Vegetable growers who farm without herbicides pay gangs to hoe by hand between the plants of a row. They need a camera-guided weeder for the tractor's rear linkage that clears a four-row bed in one pass, between the rows and between the plants, in any sunlight, dust and rain. The driver strays, and beds stand at varying heights above the wheel tracks; the tools must stay true all the same. People behind the machine must be kept from the tools and able to stop them. It needs road lights, and must stand alone when unhitched.

We build 40 a year. We are a mid-sized farm machinery works that cuts, machines, welds and paints, with suppliers for castings, forgings, plastics, rubber, fluid power and electronics.

| Item | Target or limit |
|---|---|
| Rows | 4, spaced 340, 470, 340 mm; adjustable |
| Bed cleared | 1.4 m wide, between tracks 1.7 m apart |
| Pace | 5 km/h, four plants a second in each row |
| Gap left round a plant | settable, 80 to 180 mm |
| Working depth | settable, 0 to 40 mm |
| Crop height | 150 mm |
| Soil's draught | 150 N on a tool within the row, 300 N on one between rows |
| Driver's error | 120 mm each way |
| Bed height | varies by 150 mm |
| Soil under each row | 70 mm up and down |
| Mass | 1,000 kg |
| Size | 2.5 m wide at any setting; 2.2 m behind the lower link pins |
| Hitch, ISO 730 category 2 | lower pins 28 mm, 870 apart; top pin 25.4 mm, 610 higher |
| Tractor supplies | 540 rpm shaft (ISO 500 type 1); oil, 100 bar, 15 l/min; 12 V, 360 W |
| Works cost | €35,000; tooling repaid within a year |

# The design

**1. What the bed asks of a tool**

At 5 km/h a row moves 1.39 m a second, so four plants a second stand 350 mm apart. A tool has to get out of the row and back within a fraction of that, so I allow 50 ms a stroke, or 70 mm of travel.

A notched disc that turns once per plant would do it, but its notch fixes the gap, and 80 to 180 mm would take a set of discs. I use two sickles a row instead. They swing on upright shanks 244 apart, cross by 30 when shut, and open to a gap of about 60 to 204. The left one runs 8 higher; with 4 mm blades that leaves 4 between them.

A shank is 25 mm stainless bar in two 6004 bearings. Its weakest place is the 6 mm cross hole that pins the lever, where the bar is down to 19.2 and 70/93 of the lower bearing's moment is left: 150 N × 290 mm × 70/93 / 326 mm³ = 100 MPa. Type 304 bears that at rest; its fatigue life needs a test.

**2. Air moves the blades**

Shutting works against the soil. At worst the 150 N acts at the tip, 137 from the shank: 21 N·m.

- Electric: 21 N·m over 48 degrees is 17.6 J, or 350 W a blade in 50 ms. Eight at once want 2.8 kW, and the tractor gives 360 W.
- Oil: 64 strokes a second at 17.6 J and 100 bar take 6.8 l/min. With 7.5 for steering and 4.4 for height that is 18.7, against 15.
- Air: a 32 bore cylinder at 7 bar pulls 484 N. On a 62 lever, at its worst angle, that gives 25 N·m.

Air wins. The cylinders use (804 + 691) mm² × 50 mm × 8 bar absolute × 8 × 4 a second = 1,150 l/min, before the tubes. A shaft-driven screw compressor of 1,600 l/min supplies them.

A star grip on an M12 thread moves each cylinder's anchor by 30 and so sets the gap. The shut place must not move with it, so a striker on the lever meets a polyurethane buffer there.

**3. Only the rear half steers**

Shifting the whole machine would drag its support wheels sideways. I keep wheels, compressor and electronics in a front frame, and slide the hood, cameras and row units, about 475 kg, by 150 each way.

They run on two 50 mm hard chromed shafts, 325 apart. The shifted mass hangs about 690 behind them, so lifted, each shaft takes 4.7 kN × 690 / 325 = 10.0 kN fore and aft. With friction of 0.15 the slide needs 0.15 × (2 × 10.0 + 4.7) = 3.7 kN. A 40/25 cylinder gives 7.7 kN in its weaker direction. The bearings are bought, self-aligning and bolted on, so the big weldment needs no boring.

**4. Hitch and height**

With the centre of mass about 0.83 m behind the lower pins, the top link pulls 875 × 9.81 × 0.83 / 0.61 = 11.7 kN. Mast plates welded on top of the beam would bend its wall. Mine have a collar round the beam, so its walls are loaded in their own planes, and two stays tie the beam to the hitch beam.

Each support wheel hangs on a 285 arm. Half the weight asks 4.3 kN × 0.285 = 1.2 kN·m. A 50 bore cylinder pushes with 19.6 kN on at least 191, which is 3.7 kN·m. The arm's 46 degrees move the wheel 198.

**5. Each row rides by itself**

A single trailing arm of 140 would tilt the blades 35 degrees for 80 of travel. Two parallel links of that length keep them level. With 900 N of draught on a unit, a link carries 900 × 720 / (145 × cos 35°) = 5.5 kN at the ends of travel. The 16 mm pins run in PTFE-lined bushes that need no grease.

A spring between the links presses the unit onto two gauge wheels. A crank and an M16 spindle set their height, and the thread holds it.

The outer units pull two shares each, and with the spring alone full draught would hold them about 60 down, short of the 70 asked. So each carries a 13.3 kg block, sawn from 100 mm square bar and bolted to its deck. A stronger spring would slacken on the way down; a weight doesn't.

Without its shares, the unit is 316 wide, so it fits a 340 row. A hook and a wedge, drawn up by one M16 bolt, clamp it anywhere on an 80 mm toolbar. A special rolled section would suit that bar, but 40 bars of 1.9 m are 76 m a year, too little to repay the rolls. I weld it from two milled flanges and two webs.

**6. The plate behind the blades**

The rear plate's ends stand free and take every stroke. At four plants a second, ten million cycles pass in about 700 hours, so fatigue sets its thickness: 15 mm. I estimate a stress range near 50 MPa at the end of its weld, to be measured.

**7. Shade and timing**

Two cameras look down inside a closed hood with LED bars, so sunlight should hardly change the picture. Rubber skirts end 188 above the soil. A disc of 72 slots on one wheel, read at four counts a slot, gives 2π × 230 / 288 = 5 mm a count to time the blades.

**8. Stopping, and lines to the moving half**

Stop buttons on both rear corners and in the cab cut every coil. The blade valves then vent both sides of their cylinders, and the blades go limp. A folding guard bars the rear, but its bumper ends 528 above the soil and open blades reach nearly 40 past it, so the bumper alone would not keep feet from them. Two struts on the guard's arms therefore hold a lower bar behind the blades' reach. They end 225 above the soil, just above the crop of a row that stands 70 higher, and 2.19 m behind the pins, where 2.2 is allowed. The bar's rear face is 2.18 − 1.93 = 0.25 m behind the blades' reach. ISO 13857 gives 0.55 m for a gap of this height, so a foot can still reach them. Moving the bar back would take 2.5 m, which the buyer has to be asked for; otherwise a device must stop the blades when someone steps close. This stays open.

Cables and air cross in one 35 mm conduit, rolled in a U with its runs 300 apart. Where it moves, it needs a radius of 3.5 × 35 = 122.5; I expect about 125, a thin margin, to be measured at full shift; if it falls short, the runs must stand further apart.

**9. Making forty a year**

- Frames, posts, decks: laser-cut and folded plate with sawn tube, jig-welded, painted. No casting patterns to repay. The posts' pivots and the links' tubes are reamed after welding.
- Pins, hubs, shanks: turned from bar.
- Bearing blocks: milled aluminium.
- Sickles and shares: 450 HB wear plate, laser cut and ground.
- Top box and side panels: vacuum-formed ASA, which needs one-sided tools only.
- Lamp housings and board case: printed PA12, no tools.
- Bought: cylinders, valves, compressor, coolers, bearings, wheels, cameras, computer.

**10. Assembly and service**

1. Weld the front frame; fit the wheel arms, then compressor, receiver and valves.
2. Offer up the hood frame, slide the shafts through, clamp their supports, pin the shift cylinder.
3. Fit the hood, then the toolbar with its clamps, and the parking stands.
4. Hang links and springs; pin on each bench-built row unit.
5. Fit guard, front wall, coolers, panels and top box.

Oil filler, intake filter and regulator lie behind a door on two wing screws. The separator is reached through a lid in the top box's floor. The compressor goes in before the hood frame, so to change it the whole hood frame must come off; I accept that for a rare job.

**11. Check**

| Target | Verdict |
|---|---|
| Rows | Met. A pair closes to 316; the middle rows only to 432, as the shares stand |
| Bed cleared | Met: 1.6 m; tyres 1.69 m apart |
| Pace | To be tested; the air supply suffices, 1,370 l/min with the tubes against 1,600 |
| Gap | Met: about 60 to 204 mm |
| Depth | Met: 0 to 50 mm |
| Crop height | Missed. On level soil 188 mm is left under the skirts, but where a row stands 70 higher, 118 is left and the rubber brushes the crop. The skirts must end at 150 + 70 = 220 mm. The front one then no longer stands in the way of a wheel that drops too far, so the wheel arms need a stop of their own, which has to be worked out, and the light that the higher skirts let in has to be tested. The model still shows the skirts at 188 mm |
| Draught | Blade drive met, 25 against 21 N·m; shares met, 300 N × 265 mm / (0.208 × 20³ mm³) = 48 MPa of shear in their S355 arms, which yield at about 205; fatigue of plate and shanks to be tested |
| Driver's error | Met: 150 mm each way |
| Bed height | Met: 198 mm |
| Soil under each row | Not shown yet for the outer units, and to be tested at full draught. The links allow 80 mm, but with its spring alone I would expect an outer unit to follow only about 60 downward. From there to 70 the draught lifts it by 900 × (tan 30° − tan 25.4°) = 92 N more, and the spring slackens by about 11. Against these 103 N the unit's block presses with 13.3 × 9.81 = 130 N, which also loads its gauge wheels more. The 27 N left are gone if the 60 is really 57, so the unit has to be weighed and the sum repeated; if it fails, the block must grow |
| Mass | 875 kg estimated; to be weighed |
| Size | Met: 2.19 m wide at full shift; open blades reach 1.93 m behind the pins, and the struts of the guard's lower bar 2.19 m |
| Hitch and shaft | Met: lower pins 28 mm, 870 apart; top pin 25.4 mm, 610 higher; 35 mm six-spline stub |
| Oil | Met: 7.5 + 4.4 = 11.9 l/min |
| Electricity | Met on rated currents: 29.5 A × 12 V = 354 W against 360; to be measured |
| Works cost | Not costed. Welded plate, the built-up toolbar, formed and printed plastics and bought units serve it, but machine and forming tools have to be priced before release |
| People behind | Missed: 0.25 m to the blades against 0.55 m |
| Road lights | Tail, stop and indicator lamps are drawn at both rear corners; reflectors aren't in the model yet and must be added |
| Standing alone | Met: the weight, 0.83 m behind the pins, lies between the wheels at 0.37 and the stands at 1.31 |
| Sun, dust and rain | To be tested, above all dust on the lenses; cameras, LED bars and computer are IP67 |

The weakest point is the top beam's wall beside the mast collars. At 8 mm, and with 10.7 kN in the top link, I would expect it to yield on a road bump just under 2.5 g, so the wall is 10 mm. That makes the beam (100⁴ − 80⁴) / (100⁴ − 84⁴) = 1.18 times as strong in bending, and the wall itself gains more. With the 11.7 kN that the link now bears, it should yield at about 2.5 × 1.18 × 10.7 / 11.7 = 2.7 g. That is a thin margin, so it needs a strain test before release.

design.py (build123d, millimetres) builds the pieces and their assembly, and ends with product, the parts list, where each made piece names the folder of its shop programs. Its other words: bodies: what moves as one, the first standing still; joins: how the copies of a body hold; joints: a tree, each at 0 in the pose drawn; stops: copies that meet at the end of a range; loops: pins that close a linkage; couples: gears, screws, belts and cables; rolls: how it runs on the floor; springs: their two ends; cables: drawn only; order: each copy with the way it comes from, and how far; show: about six seconds of the product at work; stands: false if it is held, hung or bolted down; mounted: what a wall, door or bench holds; along: threaded on before the wire is fixed; digs: goes into the ground; yearly: how many are made in a year; spec: the ratings, loads, sizes and flows of such a product; drives: what moves each axis; tools: tool points with their payload. Part 1 of 5:

FILE: design.py
"""Camera-guided intra-row weeder with four row units. x to the right from behind, y forward, z up from the soil."""
from collections import defaultdict
from contextlib import contextmanager
from math import acos, asin, atan2, cos, degrees, dist, hypot, radians, sin, tan

from build123d import *


def polar(origin, radius, angle):
    return origin[0] + radius * cos(radians(angle)), origin[1] + radius * sin(radians(angle))


# Body
SIDE_X = 1020  # outer face of the rails
CHEEK_X, CHEEK_T = 960, 5  # inner face of the frames' end plates
RAIL_Z, RAIL_W, RAIL_H = 885, 60, 90
DECK_Z = 865  # top of the cross beams
SILL_Z = 262  # lower edge of the side panels
COVER_T, SKIN_T = 2, 3

# Front frame
FRONT_REAR, FRONT_FACE = 568, 1175
MAIN_BEAM, BEAM = 100, 60
MAIN_Y, LOW_BEAM_Z = FRONT_FACE - MAIN_BEAM / 2, 555
BACK_Y = 600
BULKHEAD_X, BULKHEAD_T = 530, 10
TRAY_Z, TRAY_Y, TRAY_DEPTH, TRAY_T = 505, 920, 300, 6
COVER_SPLIT, COVER_FRONT = 520, 1122
COVER_SCREWS = [(x, y) for x in (600, 915) for y in (BACK_Y, 1095)]
MOUNTS = [(x, y) for x in (-440, 0, 440) for y in (BACK_Y, 1095)]
WALL_SCREWS_X = (-900, -300, 300, 900)
PANEL_TOP, PANEL_T = RAIL_Z - RAIL_H - 2, 3
PANEL_SCREWS = [(y, PANEL_TOP - 9) for y in (600, 870, 1100)] + [(y, SILL_Z + 9) for y in (600, 1157)]
PANEL_VENT, PANEL_VENTS = (130, 12), [(y, z) for y in (700, 845, 990) for z in range(522, 721, 66)]  # in the four upper ribs
SHOULDER_D, SHOULDER_HOLE = 7, 8  # M5 shoulder screws: the shoulder takes the preload, and the plastic is free to grow
# Three-point hitch to ISO 730, category 2
HITCH_Y, HITCH_X, HITCH_GAP, HITCH_T = 1240, 435, 66, 15
TOP_LINK_Z = LOW_BEAM_Z + 610
LOWER_PIN_D, TOP_PIN_D = 28, 25.4
STAY_X, COLLAR = 160, 30  # the stays' place, and the mast plates' width round the top beam
BAY_Z = 685  # midway between the two front beams
PTO_Z, PTO_NOSE_Y, PTO_NOSE_D, PTO_L = 643, 1185, 70, 76  # 35 mm six-spline stub to ISO 500
SHIELD_X, SHIELD_TOP, SHIELD_FOOT, SHIELD_Y = 150, 733, 535, 1340  # a closed pot under the mast, round a drive shaft's guard cone of 170
SHIELD_KNEE, SHIELD_FLARE = 1205, 20  # ahead of the mast its roof rises, so that the shaft can swing
DOOR_AT, DOOR_W, DOOR_H, DOOR_LAP = (355, BAY_Z), 290, 140, 13  # to the oil filler, intake filter and regulator
DOOR_SCREWS = [(DOOR_AT[0] + side * (DOOR_W / 2 + 14), BAY_Z) for side in (-1, 1)]
SOCKETS = {"Power socket": -230, "Terminal socket": -435, "Light socket": -490}  # x on the front wall
COUPLERS = (-370, -310)
COOLER_X, COOLER = (-745, 745), (380, 154, 170)  # one over each wheel, between the two front beams
COOLER_SCREWS = [(x, z) for x in (-180, 180) for z in (-102, 102)]

# Support wheels
TYRE_R, TYRE_W, TRACK_X = 230, 200, 845
WHEEL_ARM_X, WHEEL_ARM_L, WHEEL_ARM_DROP, WHEEL_ARM_H = 680, 285, 25, 80
ARM_PIVOT = (MAIN_Y, TYRE_R + WHEEL_ARM_L * sin(radians(WHEEL_ARM_DROP)))
WHEEL_AT = polar(ARM_PIVOT, -WHEEL_ARM_L, WHEEL_ARM_DROP)
ARM_TUBE_D, ARM_TUBE_L, ARM_LUG_GAP = 40, 100, 104
LUG_T, LUG_REACH, LUG_GAP, PIN_D = 10, 35, 31, 20
LIFT_ARM = 200  # pivot to cylinder lugs
LIFT_FOOT = polar(polar(ARM_PIVOT, -LIFT_ARM, WHEEL_ARM_DROP), WHEEL_ARM_H / 2 + LUG_REACH, 90 + WHEEL_ARM_DROP)
LIFT_HEAD = (LIFT_FOOT[0], DECK_Z - BEAM - LUG_REACH)
LIFT_BORE, LIFT_STROKE, LIFT_SHUT = 50, 170, 358
AXLE_X, HUB_X, HUB_L, HUB_D = 645, 760, 125, 84
HUB_BEARINGS = (10, 93)  # from the hub's inner end
INNER_BEARING, OUTER_BEARING = (30, 62, 17), (25, 52, 16)  # 30206 and 30205: bore, outside, width
RIM_BORE, WHEEL_PCD, WHEEL_BOLTS = 67, 112, 5  # the implement wheel pattern 5/67/112, with M12x1.5 cone bolts
PULSE_R, PULSE_SLOTS, PULSE_T = 70, 72, 2  # four counts a slot, one for each 5 of travel
HUB_SCREWS = [polar((0, 0), 36.5, a) for a in (0, 120, 240)]  # for the pulse disc

# Side shift
SHIFT, SHIFT_BORE, SHIFT_SHUT = 150, 40, 480
GUIDE_Y, GUIDE_Z, GUIDE_D = 645, (410, 735), 50
BUSH_D, BUSH_L, BUSH_FLANGE, BUSH_BOLTS = 75, 100, 10, [(u, v) for u in (-35, 35) for v in (-35, 35)]
SUPPORT_L, SUPPORT_FLANGE, SUPPORT_BOLTS, PINCH_AT = 40, 15, (-48, 48), (40, 29)
GUIDE_END, GUIDE_LEAD = BULKHEAD_X + BULKHEAD_T + SUPPORT_L + 5, (0.5, 2)
CARRIAGE_X, CARRIAGE_T, CARRIAGE_COLLAR = 340, 10, (20, 15)  # the collars' width behind and ahead of the beams
BUSH_NOSE = BULKHEAD_X - SHIFT - CARRIAGE_X - CARRIAGE_T / 2  # meets the bulkhead at the end of the shift
SHIFT_Z = 572
SHIFT_BASE_X = LUG_REACH - BULKHEAD_X
SHIFT_POST_X = SHIFT_BASE_X + SHIFT_SHUT + SHIFT
LOOM_D, LOOM_R, LOOM_X, LOOM_Y = 35, 105, -85, 445  # the conduit runs back from the frame, then rolls in a U behind the hood beam
LOOM_U, LOOM_SPARE, LOOM_KNEE_Y = 300, 25, 610  # between the U's two runs; straight from each clip at full shift; where it starts down
SHELF_Z, SHELF_T, SHELF_W, SHELF_END = 610, 8, 56, -330
SHELF_DROP, SHELF_KNEE_Y, SHELF_SLOPE = 90, 620, 60  # behind the shift cylinder the arm steps down to its foot
LOOM_Z, LOOM_CLIP_X, CLIP_EAR = SHELF_Z + LOOM_D / 2 + 2.5, LOOM_X - LOOM_R - 10, 28
SHELF_FOOT, LOOM_LOW_Z = SHELF_Z - SHELF_DROP, LOOM_Z - SHELF_DROP
CLIP_PAD = 25  # holds the conduit clear of the collars
SHELF_BOLTS = [(LOOM_X + x, 474) for x in (-14, 14)]

# Hood
HOOD_FRONT, CROWN_Y, CROWN_R, CROWN_ANGLE = 555, 470, 2600, 15
HOOD_Z, HOOD_ANGLE = DECK_Z + COVER_T, 10
TUCK_Z, TUCK_R, TUCK_ANGLE = 620, 1300, 14
HOOD_BEAM_Y, HOOD_LOW_Z, REAR_BEAM_Z = 520, 410, 732
WALL_Y, WALL_FOOT = 175, 330
HOOD_SCREWS_X, HOOD_REAR_SCREWS_X = (-915, -830, -570, 570, 830, 915), (-740, -405, 405, 740)  # clear of the top box and the heads
SKIRT_SCREWS_X, SKIRT_Z, SKIRT_T, STRIP_T = range(-900, 901, 450), 348, 4, 5
CAMERA_Y, CAMERA_Z = 365, 780  # underside of the camera rail
CAMERA_X, LED_X, SONAR_X = (-405, 405), (-640, -170, 170, 640), (-405, 405)  # the height sensors read the bed between two rows
SONAR_Z, SONAR_NOSE, SONAR_T = 600, 36, 4  # their faces hang below the cameras, with no hose within 45 degrees of the beam
VENT_AT, BLANK_AT = (76, 792), (-78, 803)
STOP_AT, CLOSER_SCREWS = (988, 505), [(990, 605), (985, 420)]  # a stop button on each rear corner of the hood
HOSE_OFFSET, HOSE_Z = -100, 590
LAMP_LEAD = ((186, 770), (-168, 721))  # where the road lamps' lead enters and leaves the hollow side

# Toolbar
BAR, BAR_Y, BAR_Z, BAR_L = 80, 5, 658, 1900
BAR_REAR = BAR_Y - BAR / 2
LIP_ANGLE, LIP_TIP, WEB_U, WEB_T = 30, 21, 20, 5
CLAMP_W, CLAMP_H, CLAMP_T, CLAMP_BOLT_Z = 110, 100, 10, BAR_Z + 11
STAND_X, STAND_PLATE_W, STAND_BOLTS, STAND_SLEEVE = 870, 150, (-50, 50), 45
STAND_Y, STAND_TOP, STAND_HOLES = BAR_REAR - CLAMP_T - STAND_SLEEVE / 2, 838, (516, 757)
STAND_SOLE, FOOT_T, FOOT_W, FOOT_OFFSET = STAND_HOLES[1] - STAND_HOLES[0], 6, 90, 20  # on its upper hole the leg reaches the soil
PARK_HOLE, SLEEVE_FOOT = 430, 385  # pinned here, it holds the hanging blades clear of the ground

# Guard: s runs back along the arm from the hinge, n up from the arm's top
GUARD_ANGLE, GUARD_Y, BUMPER_Y, BUMPER_FOOT = 21, -245, -655, 528
CROWN_CORNER = (CROWN_Y - CROWN_R * tan(radians(CROWN_ANGLE / 2)), RAIL_Z)
GUARD_Z = RAIL_Z - (CROWN_CORNER[0] - GUARD_Y) * tan(radians(CROWN_ANGLE))
GUARD_GAP = 1.5  # each side, between two weldments; the arms spring to the pins' heads
GUARD_X = CHEEK_X - GUARD_GAP  # inner face of the arms
GUARD_SEAM, HINGE_N, LOCK_R, HINGE_T = 29, -16, 30, 8
KINK = GUARD_ANGLE - CROWN_ANGLE
GUARD_FOLD = degrees(atan2(-HINGE_N, -GUARD_SEAM) - asin(-HINGE_N * cos(radians(KINK)) / hypot(HINGE_N, GUARD_SEAM))) + KINK  # past its balance, the arms lean on the rail caps
BUMPER_S, BUMPER_TOP = (GUARD_Y - BUMPER_Y) / cos(radians(GUARD_ANGLE)), 82
LAMP_X, LAMP_Z, LAMP_D = (760, 942), 585, 62
CAP_WALL, CAP_REAR_SCREWS, CAP_TOP_SCREWS, CAP_SCREW_S = 5, [(690, 543), (946, 543)], (745, 915), 420
FOOT_BAR, FOOT_BAR_AT, STRUT_T = (40, 40, 2, 4), (-925, 250), 6  # its struts end 225 above the soil and 2190 behind the lower pins

# Top box
BASE_T, MOUNT_H = 6, 10
BOX_X, BOX_REAR, BOX_FRONT, BOX_Z, BOX_T, BOX_BRIM = 520, 488, 1112, HOOD_Z + MOUNT_H + BASE_T, 4, 20
BOX_SCREWS = [(side * (BOX_X + BOX_BRIM / 2 + 2), y) for side in (-1, 1) for y in (600, 790, 980)]
BOX_CLAMP = (70, 12, 8)  # a black bar under each screw spreads its grip on the brim
GRILLE_W, GRILLE_H, GRILLE_Z, GRILLE_T, BOX_DRAFT, VENT_D = 970, 76, BOX_Z + 56, 1.5, 3, 50
GRILLE_RIVETS = [(x, v) for x in (-470, -235, 0, 235, 470) for v in (-31, 31)]
RECESS_AT, RECESS_R = (990, 82), 120
DUCT_Y, DUCT_L, DUCT_W = 735, 300, 70  # slot for cables and hoses
HATCH_AT, HATCH_L, HATCH_W = (132, 920), 136, 136  # for the yearly change of the oil separator
HATCH_SCREWS = [(HATCH_AT[0] + u * HATCH_L / 2, HATCH_AT[1] + v * HATCH_W / 2) for u in (-1, 1) for v in (-1, 1)]
BOARD_AT, BOARD_W, BOARD_H, BOARD_T, STANDOFF_H = (335, 690), 270, 110, 1.6, 10
HEADER_H = 12  # with its plug in, a header stands 22 high, and the cables come in 32 above that
CASE_H, CASE_T, CASE_FLANGE, LID_T, GASKET_T, GASKET_SEAT = 84, 3, 5, 3, 3, 2  # the board's case squeezes its foam by a third
CASE_SCREWS = [(x, y) for x in (-158, 158) for y in (-45, 45)]
LID_SCREWS, INSERT = [(x, y) for x in (-130, 0, 130) for y in (-78, 78)], (6, 8)
BOARD_HOLES = [(x, y) for x in (-130, 0, 130) for y in (-50, 50)]
BOARD_PLUGS = {"supply": (95, 42), "stop relay": (73, 42), "valve block": (34, 42), "hood": (-38, 42), "air": (-90, 42), "relays": (-115, 42),
               "wheel": (-104, -42), "shift": (-78, -42), "left lift": (-55, -42), "right lift": (-28, -42), "compressor": (20, -42), "computer": (110, -42)}
BOARD_CABLES = {plug: 8 if plug in ("supply", "stop relay", "valve block", "hood") else 6 for plug in BOARD_PLUGS}
SEAL_HOLE, SEAL_Z = 16, 66  # each cable comes in through the wall opposite its plug, and has 100 in which to fan out

# Bought cases: length, width, height; each has an ear for an M5 screw at both ends
CASES = {"Job computer": (260, 180, 70), "Modem": (110, 80, 30), "Converter": (130, 90, 45), "Fuse block": (120, 60, 40),
         "Stop relay": (60, 50, 50), "Main relay": (70, 50, 55), "Relay box": (70, 50, 50), "Camera": (70, 60, 75), "LED bar": (250, 50, 35),
         "Height sensor": (40, 40, 48), "Junction box": (160, 90, 50), "Air rail": (200, 30, 30),
         "Valve block": (170, 120, 130), "Air service unit": (110, 60, 150)}
EAR, EAR_T = 10, 3
IN_BOX = {"Job computer": (-330, 720), "Modem": (-350, 1010), "Converter": (-350, 900), "Fuse block": (0, 650), "Stop relay": (-120, 570),
          "Main relay": (-130, 880), "Relay box": (-10, 860)}
ON_TRAY = {"Valve block": (-370, 950), "Air service unit": (453, 1028)}
ON_WALL = {"Junction box": (0, 630), "Air rail": (0, 530)}
COMPRESSOR_BOLTS = [(x, TRAY_Y + y) for x in (-170, 170) for y in (-100, 100)]
RECEIVER_AT, RECEIVER_D, RECEIVER_FEET = (400, 890), 200, (-112, 112)

# Row unit, about its own centre plane
ROWS = (-575, -235, 235, 575)
CHANNEL_W, CHANNEL_T, POST_TOP = 96, 5, 742
HEAD_Y, HEAD_REAR, HEAD_FOOT = BAR_REAR - CLAMP_T, -112, 550
PIVOT_Y, LINK_L, PIVOT_Z, FLOAT = -88, 140, (575, 720), 35
POST_PIVOT_Y = PIVOT_Y - LINK_L
PIVOT_D, TUBE_D, TUBE_L, TUBE_BORE = 16, 26, 83, 18
POST_REAR, POST_FRONT, POST_FOOT = -275, -204, 238
LINK_W, LINK_TOP, LINK_END = 58, 25, 19
SPRING_HOLES, SPRING_RISE = (52, 88), 8  # from the front pivot, in the lower and the upper link, and toward the link's web
SPRING_D, SPRING_WIRE = 46, 6.3  # 21 N/mm, 134 free and 175 fitted; presses the unit down with 170 to 220 N
SPRING_ENDS = [(PIVOT_Y - s, z + side * SPRING_RISE) for s, z, side in zip(SPRING_HOLES, PIVOT_Z, (-1, 1))]
LIFT_HOOK_T, LIFT_HOOK_HEAD, CATCH_AT, CATCH_D = 5, (110, 6, 14), (-218, 465), 13  # the hook drops over a screw head on the raised post
LIFT_HOOK_STACK = 3 + LIFT_HOOK_T + 0.7  # a washer, the hook and a pressed wave washer
CATCH_RAISED = polar((CATCH_AT[0] - POST_PIVOT_Y, CATCH_AT[1] - PIVOT_Z[0]), LINK_L, 180 - FLOAT)  # from the hook's pivot
UNIT_Z, UNIT_T, RIB_X = 397, 8, 35  # top of the deck
FLOAT_STOP_T = 6
PLATE_Y, PLATE_W, PLATE_FOOT = -550, 316, 280
PLATE_T = 15  # the rear plate's free ends take every stroke of the blades
SHANK_X, SHANK_Y, SHANK_D, SHANK_FOOT = 122, -505, 25, 40
FLAT_Y, FLAT_TOP, SICKLE_BOLT_Z = 6, 105, 70
BLOCK_W, BLOCK_FRONT, BLOCK_H, BLOCK_LIP, BLOCK_BOLTS = 72, 27, 24, 6, (-26, 26)
BLOCK_REAR = SHANK_Y - PLATE_Y
BEARING_BORE, BEARING_D, BEARING_W, BEARING_SEAT = 20, 42, 12, 41.99  # 6004-2RS in a K7 seat
GRIP = 0.03  # the interference of the hubs' cups; bushes have twice as much, and the thin caps six times
BEARING_Z = (PLATE_FOOT + BLOCK_LIP, UNIT_Z - BLOCK_LIP - BEARING_W)
SHANK_SLIP, SHANK_RELIEF = 19.97, (19.2, 308, 357)  # f6 above the lower seat; the relief's diameter and ends
LEVER_HUB_D, LEVER_PIN_Z = 30, 315
LEVER_R, LEVER_T, LEVER_END, SWING, RAM_SLANT = 62, 8, 12, 48, 10
LEVER_ANGLE = 180 - SWING / 2  # of the right lever, blades shut
RAM_Z, RAM_SHUT, RAM_STROKE, RAM_BORE, RAM_EYE, RAM_EYE_W, RAM_PORTS = 356, 235, 50, 32, 10, 14, (35, 153)  # ISO 15552
LEVER_Z = RAM_Z + RAM_EYE_W / 2 + 0.2
RAM_PIN = polar((SHANK_X, SHANK_Y), LEVER_R, LEVER_ANGLE)
RAM_ANCHOR = polar(RAM_PIN, RAM_SHUT, 90 - RAM_SLANT)
BLADE_T, BLADE_BEVEL, BLADE_LAND = 4, 25, 0.4
SICKLE_R, SICKLE_W, SICKLE_BACK, SICKLE_ARC, SICKLE_Z = 145, 32, 168, 70, {1: 0, -1: 8}
SICKLE_EDGE, SICKLE_THROAT = (12, 84), 8  # degrees of the arc that are ground, and where its back begins
STUD_GROOVE = RAM_EYE_W + 0.4  # from the face that the eye lies under
PORT_REACH, CLEVIS_W, ANCHOR_EYE_W, ANCHOR_EYE_R = 32, 34, 12, 10
OPENING_TRAVEL, OPENING_L = 30, 80  # drawing a cylinder forward narrows the open gap from 205 to 60; the buffer keeps the shut place
OPENING_D, LEAST_SWING = 12, 18  # M12 locks itself; a turn moves the open blade 4, and the narrowest gap leaves it this swing
STAR_GRIP, LOCK_WASHER_T = (25, 10), 3  # radius and thickness; a conical spring washer, pressed flat
STRIKER, BUFFER, BUFFER_LUG_T = (20, 6, 22), (20, 12), 10  # width, thickness and height; diameter and length
STRIKER_Y, BUFFER_Z = RAM_PIN[1] + LEVER_END + STRIKER[1], LEVER_Z + 12
ANCHOR_LUG_S, ANCHOR_LUG_T, HORN_RIB_U = 53, 8, -30
VALVE_Y, VALVE_H, VALVE_SCREWS = -345, 36, (-392, -340)
WEIGHT, WEIGHT_Y, WEIGHT_BOLTS = (170, 100, 100), -498, (-25, 25)  # 13.3 kg on each outer unit
FORK_PIVOT, FORK_NUT, FORK_TUBE, GAUGE_AT = (-240, 331), (-175, 395), (-150, 290), (-10, 130)
HORN_X, HORN_T, LEG_X, LEG_T, GAUGE_W = 16, 6, 82, 8, 50
GAUGE_X = LEG_X + LEG_T + 5 + GAUGE_W / 2
SPINDLE_ANGLE, SPINDLE_D, SWIVEL_S, BARREL_D = 128, 16, 258, 28
SWIVEL_AT = polar(FORK_NUT, SWIVEL_S, SPINDLE_ANGLE)
NUT_TRAVEL, SPINDLE_TIP = (-4, 19), -26
SWIVEL_FLAT, THRUST_D, THRUST_T, THRUST_COLLAR = 9, 26, 2, 10  # the wheels' load goes from a collar through a bronze washer into a flat
HUB_S, WASHER_S = SWIVEL_S + BARREL_D / 2 + 0.2, SWIVEL_S - SWIVEL_FLAT - THRUST_T
CRANK_R, CRANK_D, CRANK_S, CRANK_GRIP, CRANK_TURNS = 70, 10, 32, 60, (190, 240, -15, -75)
SLEEVE, SLEEVE_AT, SLEEVE_L, SLEEVE_BOLT_X = 30, (-240, 265), 180, 70
SHARE_Y, SHARE_ARM_L, SHARE_Z, STEM_T, STEM_W, STEM_TOP = SLEEVE_AT[0] + 1, 130, 0, 12, 32, 330
SHARE_TIP, SHARE_SWEEP, SHARE_HEEL = -110, 2, 26
SHARE_WING, WIDE_WING, WIDE_ROW = 60, 120, 2  # one long wing trails behind the next row's share and closes the middle strip
SHARES = ((-165, 165), (150,), (-150,), (-165, 165))  # stems, from each row

PITCH = {3: 0.5, 4: 0.7, 5: 0.8, 6: 1, 8: 1.25, 10: 1.5, 12: 1.75, 16: 2, 20: 2.5}
X, Y, Z = Vector(1, 0, 0), Vector(0, 1, 0), Vector(0, 0, 1)
ON_BASE = (Align.CENTER, Align.CENTER, Align.MIN)


def on_guard(s, n):
    """y and z of a point of the guard arm."""
    return polar(polar((GUARD_Y, GUARD_Z), -s, GUARD_ANGLE), n, 90 + GUARD_ANGLE)


HINGE_AT, LOCK_AT = on_guard(0, HINGE_N), on_guard(-LOCK_R, HINGE_N)
SIDE_REAR, SIDE_KNEE = on_guard(GUARD_SEAM, -RAIL_H)
CLOSER_FACE = SIDE_REAR + 0.5


def lip(u):
    """Height of the toolbar's lips over its middle, at u from its centre."""
    return LIP_TIP + (BAR / 2 - u) * tan(radians(LIP_ANGLE))


def on_ram(s, u=0, side=1):
    """x and y of a point s ahead of an air cylinder's anchor, and u outside its line."""
    x, y = polar(polar(RAM_ANCHOR, s, 90 - RAM_SLANT), u, -RAM_SLANT)
    return side * x, y


# ---------------------------------------------------------------- sketches and features

def outline(*corners):
    """A face through corners (u, v) or (u, v, radius)."""
    points, edges, ends = [Vector(*c[:2]) for c in corners], [], []
    for k, corner in enumerate(corners):
        here = points[k]
        back, ahead = (points[k - 1] - here).normalized(), (points[(k + 1) % len(points)] - here).normalized()
        reach = corner[2] / tan(radians(back.get_angle(ahead) / 2)) if len(corner) > 2 else 0
        ends.append((here + back * reach, here + ahead * reach, -back))
    for k, (start, end, heading) in enumerate(ends):
        if (start - ends[k - 1][1]).length > 1e-6:
            edges.append(Edge.make_line(ends[k - 1][1], start))
        if (end - start).length > 1e-6:
            edges.append(Edge.make_tangent_arc(start, heading, end))
    face = Face(Wire(edges))
    return face if face.normal_at().Z > 0 else -face


def both_sides(*corners):
    """An outline that is symmetric about u = 0, from its right half."""
    return outline(*corners, *[(-c[0], *c[1:]) for c in corners[::-1] if c[0]])


def beside(path, gap):
    """The open path moved to its left by gap; its corner radii follow."""
    points, moved = [Vector(*c[:2]) for c in path], []
    for k, corner in enumerate(path):
        a = (points[max(k, 1)] - points[max(k, 1) - 1]).normalized()
        b = (points[k + 1] - points[k]).normalized() if k + 1 < len(path) else a
        at = points[k] + Z.cross(a + b) * (gap / (1 + a.dot(b)))
        moved.append((at.X, at.Y, *[r - gap * (1 if a.cross(b).Z > 0 else -1) for r in corner[2:]]))
    return moved


def folded(t, *path):
    """The section of a sheet that lies to the left of the path; the radii are those of the path's own face."""
    return outline(*path, *beside(path, t)[::-1])


def lobes(*circles):
    """The belt round circles (u, v, radius), given counter-clockwise."""
    corners = []
    turns = [atan2(b[1] - a[1], b[0] - a[0]) - acos((a[2] - b[2]) / dist(a[:2], b[:2])) for a, b in zip(circles, [*circles[1:], circles[0]])]
    for k, (u, v, r) in enumerate(circles):
        start, sweep = degrees(turns[k - 1]), degrees(turns[k] - turns[k - 1]) % 360
        corners.append([polar((u, v), r, start + sweep * part) for part in (0, 0.5, 1)])
    arcs = [Edge.make_three_point_arc(*c) for c in corners]
    return Face(Wire([e for k, arc in enumerate(arcs) for e in (Edge.make_line(corners[k - 1][2], corners[k][0]), arc)]))


def box_section(w, h, wall, r):
    with BuildSketch() as section:
        RectangleRounded(w, h, r)
        RectangleRounded(w - 2 * wall, h - 2 * wall, r - wall, mode=Mode.SUBTRACT)
    return section.sketch


def turned(*corners):
    """The half section (radius, z) of a round piece."""
    return Plane.XZ * outline(*corners)


def holes(d, *points):
    with Locations(*points):
        Circle(d / 2, mode=Mode.SUBTRACT)


def drill(d, way, depth, *points):
    with Locations(*[Plane(p, z_dir=way) for p in points]):
        Cylinder(d / 2, depth, align=ON_BASE, mode=Mode.SUBTRACT)


def blind_thread(d, way, depth, *points):
    core, bottom = (d - PITCH[d]) / 2, depth + 3 * PITCH[d]
    for p in points:
        section = turned((0, 0), (d / 2, 0), (d / 2, depth), (core, depth), (core, bottom), (0, bottom + 0.6 * core))
        revolve(Plane(p, z_dir=way) * section, Axis(p, way), mode=Mode.SUBTRACT)


def boss(d, way, length, *points):
    with Locations(*[Plane(p, z_dir=way) for p in points]):
        Cylinder(d / 2, length, align=ON_BASE)


def hexagon(flats, z=0):
    with BuildSketch(Plane.XY.offset(z)) as section:
        RegularPolygon(flats / 2, 6, major_radius=False)
    return section.sketch


def ears(name, at=(0, 0)):
    """The two screws of a bought case."""
    return [(at[0] + side * (CASES[name][0] / 2 + EAR), at[1]) for side in (-1, 1)]


# Tube sections: across, high (for the rails and wheel arms high, across), wall, corner radius
TOP_TUBE, MAIN_TUBE, BEAM_TUBE = (MAIN_BEAM, MAIN_BEAM, 10, 16), (MAIN_BEAM, MAIN_BEAM, 5, 10), (BEAM, BEAM, 5, 10)
HOOD_TUBE, REAR_TUBE, CAMERA_TUBE = (BEAM, MAIN_BEAM, 5, 10), (MAIN_BEAM, BEAM, 5, 10), (BEAM, 40, 5, 10)
RAIL_TUBE, WHEEL_ARM_TUBE, STAY_TUBE = (RAIL_H, RAIL_W, 3, 6), (WHEEL_ARM_H, BEAM, 5, 10), (BEAM, 80, 5, 10)
STAND_TUBE, STAND_SLEEVE_TUBE = (40, 40, 3, 6), (STAND_SLEEVE, STAND_SLEEVE, 2, 4)
FORK_SECTION, SLEEVE_TUBE, HOLDER_TUBE, SHARE_BAR = (40, 40, 4, 8), (SLEEVE, SLEEVE, 4, 5), (20, 40, 3, 4), 20


# ---------------------------------------------------------------- front frame

def make_top_beam():
    wall = TOP_TUBE[2]
    with BuildPart() as beam:
        extrude(Plane.YZ * box_section(*TOP_TUBE), CHEEK_X, both=True)
        drill(5, -Z, wall, *[(side * x, y - MAIN_Y, MAIN_BEAM / 2) for side in (-1, 1) for x, y in COVER_SCREWS if y > BACK_Y])
        drill(6, -Z, wall, *[(x, y - MAIN_Y, MAIN_BEAM / 2) for x, y in MOUNTS if y > BACK_Y])
        drill(5, -Y, wall, *[(x, MAIN_BEAM / 2, 0) for x in WALL_SCREWS_X])
        drill(5, -Y, wall, *[(at + x, MAIN_BEAM / 2, BAY_Z + z - DECK_Z + MAIN_BEAM / 2) for at in COOLER_X for x, z in COOLER_SCREWS if z > 0])
    return beam.part


def make_hitch_beam():
    with BuildPart() as beam:
        extrude(Plane.YZ * box_section(*MAIN_TUBE), CHEEK_X, both=True)
        drill(5, -Y, 8, *[(x, MAIN_BEAM / 2, 0) for x in WALL_SCREWS_X])
        drill(5, -Y, 8, *[(at + x, MAIN_BEAM / 2, BAY_Z + z - LOW_BEAM_Z) for at in COOLER_X for x, z in COOLER_SCREWS if z < 0])
    return beam.part


def make_mast_stay():
    """Ties the top beam down to the hitch beam, on each side of the mast."""
    with BuildPart() as stay:
        extrude(box_section(*STAY_TUBE), DECK_Z - MAIN_BEAM - LOW_BEAM_Z - MAIN_BEAM / 2)
        drill(8, X, STAY_TUBE[2], (-BEAM / 2, 0, 15))  # vent and drain
    return stay.part


def make_back_beam():
    with BuildPart() as beam:
        extrude(Plane.YZ * box_section(*BEAM_TUBE), CHEEK_X, both=True)
        drill(5, -Z, 8, *[(side * x, 0, BEAM / 2) for side in (-1, 1) for x, y in COVER_SCREWS if y == BACK_Y])
        drill(6, -Z, 8, *[(x, 0, BEAM / 2) for x, y in MOUNTS if y == BACK_Y])
    return beam.part


def make_anchor_beam():
    with BuildPart() as beam:
        extrude(Plane.ZX * box_section(*BEAM_TUBE), FRONT_FACE - MAIN_BEAM - BACK_Y - BEAM / 2)
    return beam.part


def make_side_rail():
    with BuildPart() as rail:
        extrude(Plane.ZX * box_section(*RAIL_TUBE), FRONT_FACE - SKIN_T - FRONT_REAR)
    return rail.part


def make_rail_lid():
    with BuildPart() as lid:
        with BuildSketch(Plane.ZX):
            RectangleRounded(RAIL_H - 2, RAIL_W - 2, RAIL_TUBE[3] - 1)
            holes(4, (-35, 0))  # vent
        extrude(amount=SKIN_T)
    return lid.part


def make_end_plate():
    """The lowered wheel and the guide shafts come out through its arch."""
    top = RAIL_Z - RAIL_H
    with BuildPart() as plate:
        with BuildSketch(Plane.YZ):
            add(outline((FRONT_REAR, SILL_Z, 5), (FRONT_FACE, SILL_Z, 5), (FRONT_FACE, top), (FRONT_REAR, top)))
            add(outline((612, 0), (1140, 0), (1140, 410, 40), (1060, 480, 40), (1060, 768, 40), (612, 768, 30)), mode=Mode.SUBTRACT)
            holes(5, *PANEL_SCREWS)
        extrude(amount=CHEEK_T)
    return plate.part


def make_bulkhead():
    rear, front, step = BACK_Y - BEAM / 2, FRONT_FACE - MAIN_BEAM, BACK_Y + BEAM / 2
    with BuildPart() as plate:
        with BuildSketch(Plane.YZ):
            add(outline((rear, 355, 20), (700, 355, 20), (780, 455, 20), (front, 455, 10), (front, DECK_Z - 10), (step, DECK_Z - 10),
                        (step, DECK_Z - BEAM), (rear, DECK_Z - BEAM)))
            add(outline((750, 560, 30), (1020, 560, 30), (1020, 790, 30), (750, 790, 30)), mode=Mode.SUBTRACT)
            holes(GUIDE_D + 1, *[(GUIDE_Y, z) for z in GUIDE_Z])
            holes(12, *[(GUIDE_Y + y, z) for y in SUPPORT_BOLTS for z in GUIDE_Z])
        extrude(amount=BULKHEAD_T)
    return plate.part


def make_compressor_tray():
    front, rear, t = TRAY_Y + TRAY_DEPTH / 2, TRAY_Y - TRAY_DEPTH / 2, TRAY_T
    with BuildPart() as tray:
        extrude(Plane.YZ * folded(t, (front, -45), (front, 0, 2 * t), (rear, 0, 2 * t), (rear, -45)), BULKHEAD_X, both=True)
        drill(11, -Z, t, *[(*p, 0) for p in COMPRESSOR_BOLTS])
        drill(11, Y, t, *[(x, rear, z - TRAY_Z) for x, z in SHELF_BOLTS])
        drill(40, -Z, t, (*RECEIVER_AT, 0))  # to the receiver's drain
        drill(20, -Z, t, (*ON_TRAY["Air service unit"], 0))  # under the water trap
        drill(5, -Z, t, *[(*p, 0) for name, at in ON_TRAY.items() for p in ears(name, at)],
              *[(RECEIVER_AT[0] + x, RECEIVER_AT[1], 0) for x in RECEIVER_FEET])
    return tray.part


def make_loom_arm():
    """Carries the conduit over the shift cylinder; the conduit's lower run rolls on its foot."""
    face, left, right, rear, front = TRAY_Y - TRAY_DEPTH / 2, LOOM_X - SHELF_W / 2, LOOM_X + SHELF_W / 2, LOOM_Y - 18, LOOM_Y + 40
    bend, heel = 1.5 * SHELF_T, SHELF_KNEE_Y - SHELF_DROP / tan(radians(SHELF_SLOPE))
    section = folded(SHELF_T, (face, TRAY_Z - 45), (face, SHELF_Z, bend + SHELF_T), (SHELF_KNEE_Y, SHELF_Z, bend + SHELF_T), (heel, SHELF_FOOT, bend), (rear, SHELF_FOOT))
    with BuildPart() as arm:
        extrude(Plane.YZ * section, SHELF_END, both=True)
        extrude(outline((right, face), (left, face), (left, front, 70), (SHELF_END, front, 10), (SHELF_END, rear, 10), (right, rear, 60)), SHELF_Z, mode=Mode.INTERSECT)
        drill(11, -Y, SHELF_T, *[(x, face, z) for x, z in SHELF_BOLTS])
        drill(5, -Z, SHELF_T, (LOOM_CLIP_X, LOOM_Y + CLIP_EAR, SHELF_FOOT))
    return arm.part


def make_mast_plate():
    """Its foot is a collar that is welded round the top beam, so that the tube's walls take the top link's pull in their planes."""
    rear, foot = FRONT_FACE - MAIN_BEAM - COLLAR, DECK_Z - MAIN_BEAM - COLLAR
    with BuildPart() as plate:
        with BuildSketch(Plane.YZ):
            add(lobes((1150, DECK_Z - 10, 28), (1190, foot + 35, 35), (HITCH_Y, TOP_LINK_Z, 34)))
            add(outline((rear, foot, 25), (1190, foot), (1190, DECK_Z - 12), (rear, DECK_Z - 12, 15)))
            with Locations((MAIN_Y, DECK_Z - MAIN_BEAM / 2)):
                RectangleRounded(MAIN_BEAM + 0.4, MAIN_BEAM + 0.4, TOP_TUBE[3], mode=Mode.SUBTRACT)
            holes(TOP_PIN_D + 0.4, (HITCH_Y, TOP_LINK_Z))
        extrude(amount=HITCH_T)
    return plate.part


def make_mast_bridge():
    t = 5
    with BuildPart() as bridge:
        extrude(Plane.YZ * folded(t, (1245, 1066), (1185, 1066, 2 * t), (1142, DECK_Z + 20)), HITCH_GAP / 2, both=True)
    return bridge.part


def make_hitch_lug():
    with BuildPart() as lug:
        with BuildSketch(Plane.YZ):
            add(outline((0, -42), (HITCH_Y - FRONT_FACE + 38, -36, 34), (HITCH_Y - FRONT_FACE + 38, 36, 34), (0, 42)))
            holes(LOWER_PIN_D + 0.4, (HITCH_Y - FRONT_FACE, 0))
        extrude(amount=HITCH_T)
    return lug.part


def make_hitch_pin(d):
    """Head above z = 0; ISO 730 category 2."""
    r, grip = d / 2, HITCH_GAP + 2 * HITCH_T
    with BuildPart() as pin:
        revolve(turned((0, 10), (17, 10), (18, 9), (18, 0), (r, 0), (r, -grip - 20), (r - 3, -grip - 25), (0, -grip - 25)))
        drill(4.5, Y, d, (0, -r, -grip - 2.25))
    return pin.part


def make_top_pin():
    return make_hitch_pin(TOP_PIN_D)


def make_lower_pin():
    return make_hitch_pin(LOWER_PIN_D)


def make_cylinder_lug():
    with BuildPart() as lug:
        with BuildSketch():
            add(outline((-LUG_REACH, -30), (25, -25, 22), (25, 25, 22), (-LUG_REACH, 30)))
            holes(PIN_D, (0, 0))
        extrude(amount=LUG_T / 2, both=True)
    return lug.part


def make_arm_lug():
    top = LOW_BEAM_Z - MAIN_BEAM / 2 - ARM_PIVOT[1]
    with BuildPart() as lug:
        with BuildSketch(Plane.YZ):
            add(outline((-42, top), (-30, -30, 28), (30, -30, 28), (42, top)))
            holes(PIN_D, (0, 0))
        extrude(amount=LUG_T / 2, both=True)
    return lug.part


def make_clevis_pin(grip):
    """Head above z = 0; groove for a DIN 471 ring."""
    r, groove = PIN_D / 2 - 0.05, -grip - 0.3
    with BuildPart() as pin:
        revolve(turned((0, 5), (13, 5), (14, 4), (14, 0), (r, 0), (r, groove), (9.5, groove), (9.5, groove - 1.3), (r, groove - 1.3),
                       (r, groove - 5), (r - 1, groove - 6), (0, groove - 6)))
    return pin.part


def make_cylinder_pin():
    return make_clevis_pin(LUG_GAP + 2 * LUG_T)


def make_arm_pin():
    return make_clevis_pin(ARM_LUG_GAP + 2 * LUG_T)


def make_guide_shaft():
    r, end, (drop, length) = GUIDE_D / 2, GUIDE_END, GUIDE_LEAD
    with BuildPart() as shaft:
        revolve(turned((0, -end), (r - drop, -end), (r, length - end), (r, end - length), (r - drop, end), (0, end)))
    return shaft.part


def make_side_cover():
    with BuildPart() as cover:
        with BuildSketch():
            add(outline((COVER_SPLIT + 1, FRONT_REAR, 3), (CHEEK_X - 2, FRONT_REAR, 3), (CHEEK_X - 2, COVER_FRONT, 3), (COVER_SPLIT + 1, COVER_FRONT, 3)))
            holes(6.6, *COVER_SCREWS)
        extrude(amount=COVER_T / 2, both=True)
    return cover.part


def make_centre_cover():
    with BuildPart() as cover:
        with BuildSketch():
            add(both_sides((COVER_SPLIT - 1, FRONT_REAR, 3), (COVER_SPLIT - 1, COVER_FRONT, 3)))
            holes(6.6, *MOUNTS)
            with Locations((0, DUCT_Y)):
                SlotOverall(DUCT_L + 16, DUCT_W + 16, mode=Mode.SUBTRACT)
            with Locations(HATCH_AT):
                RectangleRounded(HATCH_L, HATCH_W, 30, mode=Mode.SUBTRACT)
        extrude(amount=COVER_T)
    return cover.part


MAST_NOTCH = HITCH_GAP / 2 + HITCH_T + 8


def make_front_wall():
    with BuildPart() as wall:
        with BuildSketch(Plane.XZ):
            add(both_sides((CHEEK_X - 2, WALL_FOOT, 5), (CHEEK_X - 2, DECK_Z - 8, 5), (MAST_NOTCH, DECK_Z - 8, 5), (MAST_NOTCH, SHIELD_TOP, 5)))
            with Locations((-HITCH_X, LOW_BEAM_Z), (HITCH_X, LOW_BEAM_Z)):
                RectangleRounded(2 * MAST_NOTCH, 92, 6, mode=Mode.SUBTRACT)
            with Locations(*[(x, BAY_Z) for x in COOLER_X]):
                RectangleRounded(COOLER[0] + 3, COOLER[1] + 3, 4, mode=Mode.SUBTRACT)
            with Locations(DOOR_AT):
                RectangleRounded(DOOR_W, DOOR_H, 15, mode=Mode.SUBTRACT)
            holes(PTO_NOSE_D + 4, (0, PTO_Z))
            holes(22.5, *[(x, BAY_Z) for x in (*SOCKETS.values(), *COUPLERS)])
            holes(6.6, *[(x, z) for x in WALL_SCREWS_X for z in (LOW_BEAM_Z, DECK_Z - MAIN_BEAM / 2)])
            holes(9, *DOOR_SCREWS)
            holes(6.6, *[(at + x, BAY_Z + z) for at in COOLER_X for x, z in COOLER_SCREWS], *[(x, SKIRT_Z) for x in SKIRT_SCREWS_X])
        extrude(amount=-SKIN_T)
    return wall.part


def make_service_door():
    with BuildPart() as door:
        with BuildSketch(Plane.XZ):
            with Locations(DOOR_AT):
                RectangleRounded(DOOR_W + 4 * DOOR_LAP, DOOR_H + 2 * DOOR_LAP, 10)
            holes(9, *DOOR_SCREWS)
        extrude(amount=-COVER_T)
    return door.part


def shield_roof():
    """The top of the take-off's pot, from the front wall to its mouth."""
    return [(FRONT_FACE + SKIN_T, SHIELD_TOP), (SHIELD_KNEE, SHIELD_TOP, SKIN_T), (SHIELD_Y, SHIELD_TOP + (SHIELD_Y - SHIELD_KNEE) * tan(radians(SHIELD_FLARE)))]


def make_pto_shield():
    """Floor and sides of the pot. It reaches 79 past the stub; with the shaft's cone drawn back, a hand gets at the yoke's lock through the mouth."""
    face, bend = FRONT_FACE + SKIN_T, 2 * SKIN_T
    section = folded(SKIN_T, (-SHIELD_X, DECK_Z), (-SHIELD_X, SHIELD_FOOT, bend), (SHIELD_X, SHIELD_FOOT, bend), (SHIELD_X, DECK_Z))
    with BuildPart() as shield:
        extrude(Plane.XZ.offset(-face) * section, SHIELD_Y - face, dir=Y)
        extrude(Plane.YZ * outline(*shield_roof(), (SHIELD_Y, SHIELD_FOOT), (face, SHIELD_FOOT)), SHIELD_X, both=True, mode=Mode.INTERSECT)
    return shield.part


def make_shield_roof():
    with BuildPart() as roof:
        extrude(Plane.YZ * folded(SKIN_T, *shield_roof()[::-1]), SHIELD_X - SKIN_T, both=True)
    return roof.part


def panel_form(inset):
    """The untrimmed side panel as a solid on x = 0, less inset. The ribs run round its nose."""
    depth, rib, groove, under = SIDE_X - CHEEK_X - CHEEK_T, 66, 9, -6

    def crown(z):
        return depth - max(TUCK_Z - z, 0) ** 2 / (2.6 * TUCK_R)

    path = [(PANEL_T, SILL_Z - 40), (PANEL_T, SILL_Z + 20, 3), (crown(SILL_Z + 30), SILL_Z + 30, 8)]
    for z in range(SILL_Z + 95, PANEL_TOP - 60, rib):
        path += [(crown(z - 16), z - 16, 7), (crown(z) - groove, z - 6, 4), (crown(z) - groove, z + 6, 4), (crown(z + 16), z + 16, 7)]
    path += [(depth, PANEL_TOP - 28, 8), (PANEL_T, PANEL_TOP - 20, 3), (PANEL_T, PANEL_TOP + 40)]
    nose = FRONT_FACE - 4 - depth + under
    section = Plane.XZ.offset(-nose) * outline(*beside(path, inset), (under, PANEL_TOP + 40), (under, SILL_Z - 40))
    with BuildPart() as form:
        extrude(section, nose - FRONT_REAR + 40, dir=-Y)
        revolve(section, Axis((under, nose, 0), Z), 90)
    return form.part


def make_ribbed_panel(side):
    blank = Plane.YZ * outline((FRONT_REAR, SILL_Z), (FRONT_FACE, SILL_Z), (FRONT_FACE, PANEL_TOP), (FRONT_REAR, PANEL_TOP))
    with BuildPart() as panel:
        add(panel_form(0))
        extrude(blank, PANEL_T)
        add(panel_form(PANEL_T), mode=Mode.SUBTRACT)
        extrude(blank, RAIL_W, mode=Mode.INTERSECT)
        drill(SHOULDER_HOLE, X, 2 * PANEL_T, *[(0, y, z) for y, z in PANEL_SCREWS])
        with BuildSketch(Plane.YZ):  # the coolers draw air through these
            with Locations(*PANEL_VENTS):
                SlotOverall(*PANEL_VENT)
        extrude(amount=RAIL_W, mode=Mode.SUBTRACT)
        if side < 0:
            mirror(about=Plane.YZ, mode=Mode.REPLACE)
    return panel.part


def make_right_panel():
    return make_ribbed_panel(1)


def make_left_panel():
    return make_ribbed_panel(-1)


# ---------------------------------------------------------------- support wheels

def make_wheel_arm():
    """The pivot is at the origin and the arm runs toward -y."""
    with BuildPart() as arm:
        extrude(Plane.ZX.offset(28) * box_section(*WHEEL_ARM_TUBE), -WHEEL_ARM_L - 63)
        drill(ARM_TUBE_D, X, BEAM, (-BEAM / 2, 0, 0), (-BEAM / 2, -WHEEL_ARM_L, 0))
    return arm.part


def make_tube(d, bore, length, edge=0.5):
    """A turned tube from z = 0 with broken edges."""
    r, b = d / 2, bore / 2
    with BuildPart() as tube:
        revolve(turned((b + edge, 0), (r - edge, 0), (r, edge), (r, length - edge), (r - edge, length), (b + edge, length), (b, length - edge), (b, edge)))
    return tube.part


def make_arm_tube():
    return make_tube(ARM_TUBE_D - 0.2, PIN_D + 3, ARM_TUBE_L)


def make_stub_axle():
    seat, collar, journal = ARM_TUBE_D / 2 - 0.1, WHEEL_ARM_X + BEAM / 2 - AXLE_X, HUB_X + HUB_BEARINGS[0] - AXLE_X
    inner, outer, step, thread = INNER_BEARING[0] / 2, OUTER_BEARING[0] / 2, journal + 60, HUB_X + HUB_BEARINGS[1] + 14.5 - AXLE_X
    with BuildPart() as axle:
        revolve(turned((0, 0), (seat - 1, 0), (seat, 1), (seat, collar), (24, collar), (24, collar + 10), (20, collar + 14), (20, journal - 1),
                       (19, journal), (inner, journal), (inner, step), (outer, step + 10), (outer, thread - 1), (outer - 1, thread),
                       (10, thread), (10, thread + 31), (8, thread + 33), (0, thread + 33)))
    return axle.part

def make_wheel_hub():
    r, nose, flange, (inner, outer) = HUB_D / 2, RIM_BORE / 2 - 0.25, TRACK_X - HUB_X, HUB_BEARINGS
    large, small, shoulder = (INNER_BEARING[1] - GRIP) / 2, (OUTER_BEARING[1] - GRIP) / 2, inner + INNER_BEARING[2]
    with BuildPart() as hub:
        revolve(turned((large + 0.5, 0), (r - 1, 0), (r, 1), (r, flange - 14), (69, flange - 14), (70, flange - 13), (70, flange - 1), (69, flange), (nose, flange),
                       (nose, HUB_L - 1), (nose - 1, HUB_L), (small + 0.5, HUB_L), (small, HUB_L - 0.5), (small, outer), (23, outer), (23, shoulder), (large, shoulder), (large, 0.5)))
        drill(12, -Z, 14, *[(*polar((0, 0), WHEEL_PCD / 2, k * 360 / WHEEL_BOLTS), flange) for k in range(WHEEL_BOLTS)])
        blind_thread(5, Z, 12, *[(*p, 0) for p in HUB_SCREWS])
    return hub.part


def make_pulse_disc():
    with BuildPart() as disc:
        with BuildSketch():
            Circle(PULSE_R + 13)
            holes(56, (0, 0))
            with PolarLocations(PULSE_R, PULSE_SLOTS):
                SlotOverall(14, 3, mode=Mode.SUBTRACT)
            holes(5.5, *HUB_SCREWS)
        extrude(amount=-PULSE_T)
    return disc.part


def make_sensor_tab():
    with BuildPart() as tab:
        with BuildSketch(Plane.YZ):
            add(both_sides((20, WHEEL_ARM_H / 2), (16, PULSE_R + 16, 12)))
            holes(12.5, (0, PULSE_R))
        extrude(amount=2.5, both=True)
    return tab.part


# ---------------------------------------------------------------- hood

def side_outline():
    """The hood's side, under the rail cap."""
    top = beside([(HOOD_FRONT, RAIL_Z), (*CROWN_CORNER, CROWN_R), (GUARD_Y - 6, GUARD_Z - 6 * tan(radians(CROWN_ANGLE)))], SKIN_T)
    return outline(*top, on_guard(GUARD_SEAM, HINGE_N), (SIDE_REAR, SIDE_KNEE), (SIDE_REAR, 365, 25), (200, SILL_Z, 2600), (HOOD_FRONT, SILL_Z, 5))


def make_cheek():
    with BuildPart() as cheek:
        with BuildSketch(Plane.YZ):
            add(side_outline())
            holes(12.5, HINGE_AT)
            holes(9, LOCK_AT, polar(HINGE_AT, LOCK_R, GUARD_ANGLE - GUARD_FOLD))
            holes(20, *LAMP_LEAD)
        extrude(amount=CHEEK_T)
    return cheek.part


def tuck():
    """The side plate's outer face across x and z."""
    corner = TUCK_Z - TUCK_R * tan(radians(TUCK_ANGLE / 2))
    return [(SIDE_X - (corner - 250) * tan(radians(TUCK_ANGLE)), 250), (SIDE_X, corner, TUCK_R), (SIDE_X, RAIL_Z)]


def make_side_plate(side):
    with BuildPart() as blank:
        extrude(Plane.XZ * outline(*tuck(), (CHEEK_X - 50, RAIL_Z), (CHEEK_X - 50, 250)), HOOD_FRONT + 5, both=True)
        extrude(Plane.YZ * side_outline(), SIDE_X + 5, mode=Mode.INTERSECT)
    with BuildPart() as plate:
        thicken([face for face in blank.faces() if face.normal_at().X > 0.9], -SKIN_T)
        if side < 0:
            mirror(about=Plane.YZ, mode=Mode.REPLACE)
    return plate.part


def make_right_side_plate():
    return make_side_plate(1)


def make_left_side_plate():
    return make_side_plate(-1)


def make_rail_cap():
    with BuildPart() as cap:
        section = folded(SKIN_T, (HOOD_FRONT, RAIL_Z), (*CROWN_CORNER, CROWN_R), (GUARD_Y - 6, GUARD_Z - 6 * tan(radians(CROWN_ANGLE))))
        extrude(Plane.YZ * section, RAIL_W / 2, both=True)
    return cap.part


def closer_outline(gap):
    """The rear of the hollow side, less gap all round."""
    inner, low, high = CHEEK_X + CHEEK_T + gap, 385 + gap, SIDE_KNEE - gap
    with BuildSketch() as face:
        add(outline(*beside(tuck(), SKIN_T + 0.2 + gap), (CHEEK_X, RAIL_Z), (CHEEK_X, 250)))
        add(outline((inner, low), (SIDE_X, low), (SIDE_X, high), (inner, high)), mode=Mode.INTERSECT)
    return face.sketch


def make_side_closer():
    with BuildPart() as strip:
        with BuildSketch(Plane.XZ):
            add(closer_outline(0))
            holes(34, STOP_AT)
            holes(5, *CLOSER_SCREWS)
        extrude(amount=SKIN_T / 2, both=True)
    return strip.part


def make_closer_lid():
    with BuildPart() as lid:
        with BuildSketch(Plane.XZ):
            add(closer_outline(1))
            holes(22.5, STOP_AT)
            holes(6.6, *CLOSER_SCREWS)
        extrude(amount=COVER_T / 2, both=True)
    return lid.part


def make_rail_buffer():
    """The guard arm rests against it."""
    with BuildPart() as buffer:
        with BuildSketch(Plane.XZ):
            RectangleRounded(RAIL_W - CHEEK_T - SKIN_T, 60, 2)
        extrude(amount=-6)
    return buffer.part


def make_hood_beam():
    with BuildPart() as beam:
        extrude(Plane.YZ * box_section(*HOOD_TUBE), CHEEK_X, both=True)
        drill(5, -Z, 8, *[(x, 12, MAIN_BEAM / 2) for x in HOOD_SCREWS_X])
    return beam.part


def make_clip_pad():
    """The clip's screw goes in at the origin."""
    with BuildPart() as pad:
        with Locations((0, CLIP_PAD / 2, CLIP_EAR / 2)):
            Box(CLIP_PAD, CLIP_PAD, 2 * CLIP_EAR)
        blind_thread(5, Y, 12, (0, 0, 0))
    return pad.part


def make_low_beam():
    with BuildPart() as beam:
        extrude(Plane.YZ * box_section(*BEAM_TUBE), CHEEK_X, both=True)
    return beam.part


def make_rear_beam():
    with BuildPart() as beam:
        extrude(Plane.YZ * box_section(*REAR_TUBE), CHEEK_X, both=True)
        drill(5, Y, 8, *[(x, -MAIN_BEAM / 2, 0) for x in HOOD_REAR_SCREWS_X])
    return beam.part


UNDER_RAIL = [(name, x) for name, row in (("Camera", CAMERA_X), ("LED bar", LED_X)) for x in row]


def make_camera_rail():
    with BuildPart() as rail:
        extrude(Plane.YZ * box_section(*CAMERA_TUBE), CHEEK_X, both=True)
        drill(5, Z, 8, *[(*p, -CAMERA_TUBE[1] / 2) for name, x in UNDER_RAIL for p in ears(name, (x, 0))])
    return rail.part


def make_sensor_hanger():
    """Its two legs pass the camera and are welded to the rail."""
    inner, top, foot = CASES["Camera"][0] / 2 + 4, CAMERA_Z + CAMERA_TUBE[1] - CAMERA_TUBE[3], SONAR_Z + SONAR_NOSE - CASES["Height sensor"][1] / 2
    with BuildPart() as hanger:
        with BuildSketch(Plane.XZ):
            add(both_sides((inner + 3, foot, 5), (inner + 22, foot + 50, 20), (inner + 22, top, 3), (inner, top, 3), (inner, foot + 50, 10)))
            holes(5, *ears("Height sensor", (0, SONAR_Z + SONAR_NOSE)))
        extrude(amount=SONAR_T)
    return hanger.part


def make_shift_post():
    with BuildPart() as post:
        extrude(box_section(*BEAM_TUBE), 410)
    return post.part


def make_carriage_plate():
    """One collar is welded all round the low beam; the other, under the hood's sheet, along three walls of the hood beam."""
    rear, front, top = HOOD_BEAM_Y - BEAM / 2 - CARRIAGE_COLLAR[0], HOOD_BEAM_Y + BEAM / 2 + CARRIAGE_COLLAR[1], DECK_Z - 5
    with BuildPart() as plate:
        with BuildSketch(Plane.YZ):
            add(outline((rear, 357, 25), (698, 357, 15), (698, 475, 20), (600, 505, 20), (600, 640, 20), (698, 670, 20), (698, 790, 15), (front, 790, 15),
                        (front, top, 4), (rear, top, 4), (rear, 740, 30), (495, 690, 30), (495, 505, 30), (rear, 460, 30)))
            with Locations((HOOD_BEAM_Y, HOOD_LOW_Z + 0.2)):  # the beam rests on the floor of its opening
                RectangleRounded(BEAM + 0.4, BEAM + 0.4, BEAM_TUBE[3], mode=Mode.SUBTRACT)
            with Locations((HOOD_BEAM_Y, DECK_Z)):
                RectangleRounded(BEAM + 0.4, 2 * MAIN_BEAM, HOOD_TUBE[3], mode=Mode.SUBTRACT)
            holes(BUSH_D + 1, *[(GUIDE_Y, z) for z in GUIDE_Z])
            holes(8, *[(GUIDE_Y + u, z + v) for u, v in BUSH_BOLTS for z in GUIDE_Z])
        extrude(amount=CARRIAGE_T / 2, both=True)
    return plate.part


def make_bar_bracket():
    inner = STAND_X - STAND_PLATE_W / 2
    with BuildPart() as bracket:
        with BuildSketch(Plane.XZ):
            add(outline((inner, BAR_Z - CLAMP_H / 2, 10), (CHEEK_X, BAR_Z - CLAMP_H / 2), (CHEEK_X, REAR_BEAM_Z - BEAM / 2), (inner, REAR_BEAM_Z - BEAM / 2)))
            holes(16, *[(STAND_X + x, BAR_Z) for x in STAND_BOLTS])
        extrude(amount=HITCH_T / 2, both=True)
    return bracket.part


def make_lower_wall():
    top = REAR_BEAM_Z - BEAM / 2 - SKIN_T
    with BuildPart() as wall:
        extrude(Plane.YZ * folded(SKIN_T, (70, top), (WALL_Y, top, SKIN_T), (WALL_Y, WALL_FOOT)), CHEEK_X, both=True)
        drill(30, Y, SKIN_T, *[(x + HOSE_OFFSET, WALL_Y, HOSE_Z) for x in ROWS])
        drill(6.6, Y, SKIN_T, *[(x, WALL_Y, SKIRT_Z) for x in SKIRT_SCREWS_X])
        drill(5.5, Y, SKIN_T, *[(x, WALL_Y, z) for name, at in ON_WALL.items() for x, z in ears(name, at)])
    return wall.part


def make_hood():
    radius = CROWN_R - (RAIL_Z - HOOD_Z)
    corner = CROWN_Y - radius * tan(radians(HOOD_ANGLE / 2))
    section = folded(COVER_T, (HOOD_FRONT, HOOD_Z), (corner, HOOD_Z, radius), (0, HOOD_Z - corner * tan(radians(HOOD_ANGLE)), 2 * COVER_T), (0, REAR_BEAM_Z - BEAM / 2))
    with BuildPart() as hood:
        extrude(Plane.YZ * section, CHEEK_X - 2, both=True)
        drill(6.6, -Z, COVER_T, *[(x, HOOD_BEAM_Y + 12, HOOD_Z) for x in HOOD_SCREWS_X])
        drill(6.6, Y, COVER_T, *[(x, 0, REAR_BEAM_Z) for x in HOOD_REAR_SCREWS_X])
        drill(22.5, Y, COVER_T, (VENT_AT[0], 0, VENT_AT[1]))
        drill(5.5, Y, COVER_T, (BLANK_AT[0], 0, BLANK_AT[1]))
    return hood.part


def make_skirt():
    with BuildPart() as skirt:
        with BuildSketch(Plane.XZ):
            add(both_sides((CHEEK_X - 15, -160, 5), (CHEEK_X - 15, 16, 5)))
            holes(7, *[(x, 0) for x in SKIRT_SCREWS_X])
        extrude(amount=SKIRT_T)
    return skirt.part


def make_skirt_strip():
    with BuildPart() as strip:
        with BuildSketch(Plane.XZ):
            RectangleRounded(2 * CHEEK_X - 30, 30, 3)
            holes(5, *[(x, 0) for x in SKIRT_SCREWS_X])
        extrude(amount=STRIP_T)
    return strip.part


def flange_section():
    """The toolbar's top, thickened to a lip at each edge; u is along y."""
    return both_sides((WEB_U, lip(WEB_U)), (BAR / 2, LIP_TIP), (BAR / 2, BAR / 2))


def make_toolbar_flange():
    with BuildPart() as flange:
        extrude(Plane.YZ * flange_section(), BAR_L / 2, both=True)
    return flange.part


def make_toolbar_web():
    with BuildPart() as web:
        with BuildSketch(Plane.XZ):
            Rectangle(BAR_L, 2 * lip(WEB_U))
            holes(17, *[(side * STAND_X + x, 0) for side in (-1, 1) for x in STAND_BOLTS])
        extrude(amount=WEB_T / 2, both=True)
    return web.part


def make_stand_plate():
    with BuildPart() as plate:
        with BuildSketch(Plane.XZ):
            RectangleRounded(STAND_PLATE_W, CLAMP_H, 6)
            holes(17, *[(x, 0) for x in STAND_BOLTS])
        extrude(amount=CLAMP_T)
    return plate.part


def make_stand_sleeve():
    with BuildPart() as sleeve:
        extrude(Plane.XY.offset(SLEEVE_FOOT) * box_section(*STAND_SLEEVE_TUBE), 700 - SLEEVE_FOOT)
        drill(12.2, Y, STAND_SLEEVE, *[(0, -STAND_SLEEVE / 2, z) for z in (STAND_HOLES[0], PARK_HOLE)])
    return sleeve.part


def make_stand_leg():
    with BuildPart() as leg:
        extrude(Plane.XY.offset(STAND_SOLE + FOOT_T) * box_section(*STAND_TUBE), STAND_TOP - STAND_SOLE - FOOT_T)
        drill(13, Y, 40, *[(0, -20, z) for z in STAND_HOLES])
    return leg.part
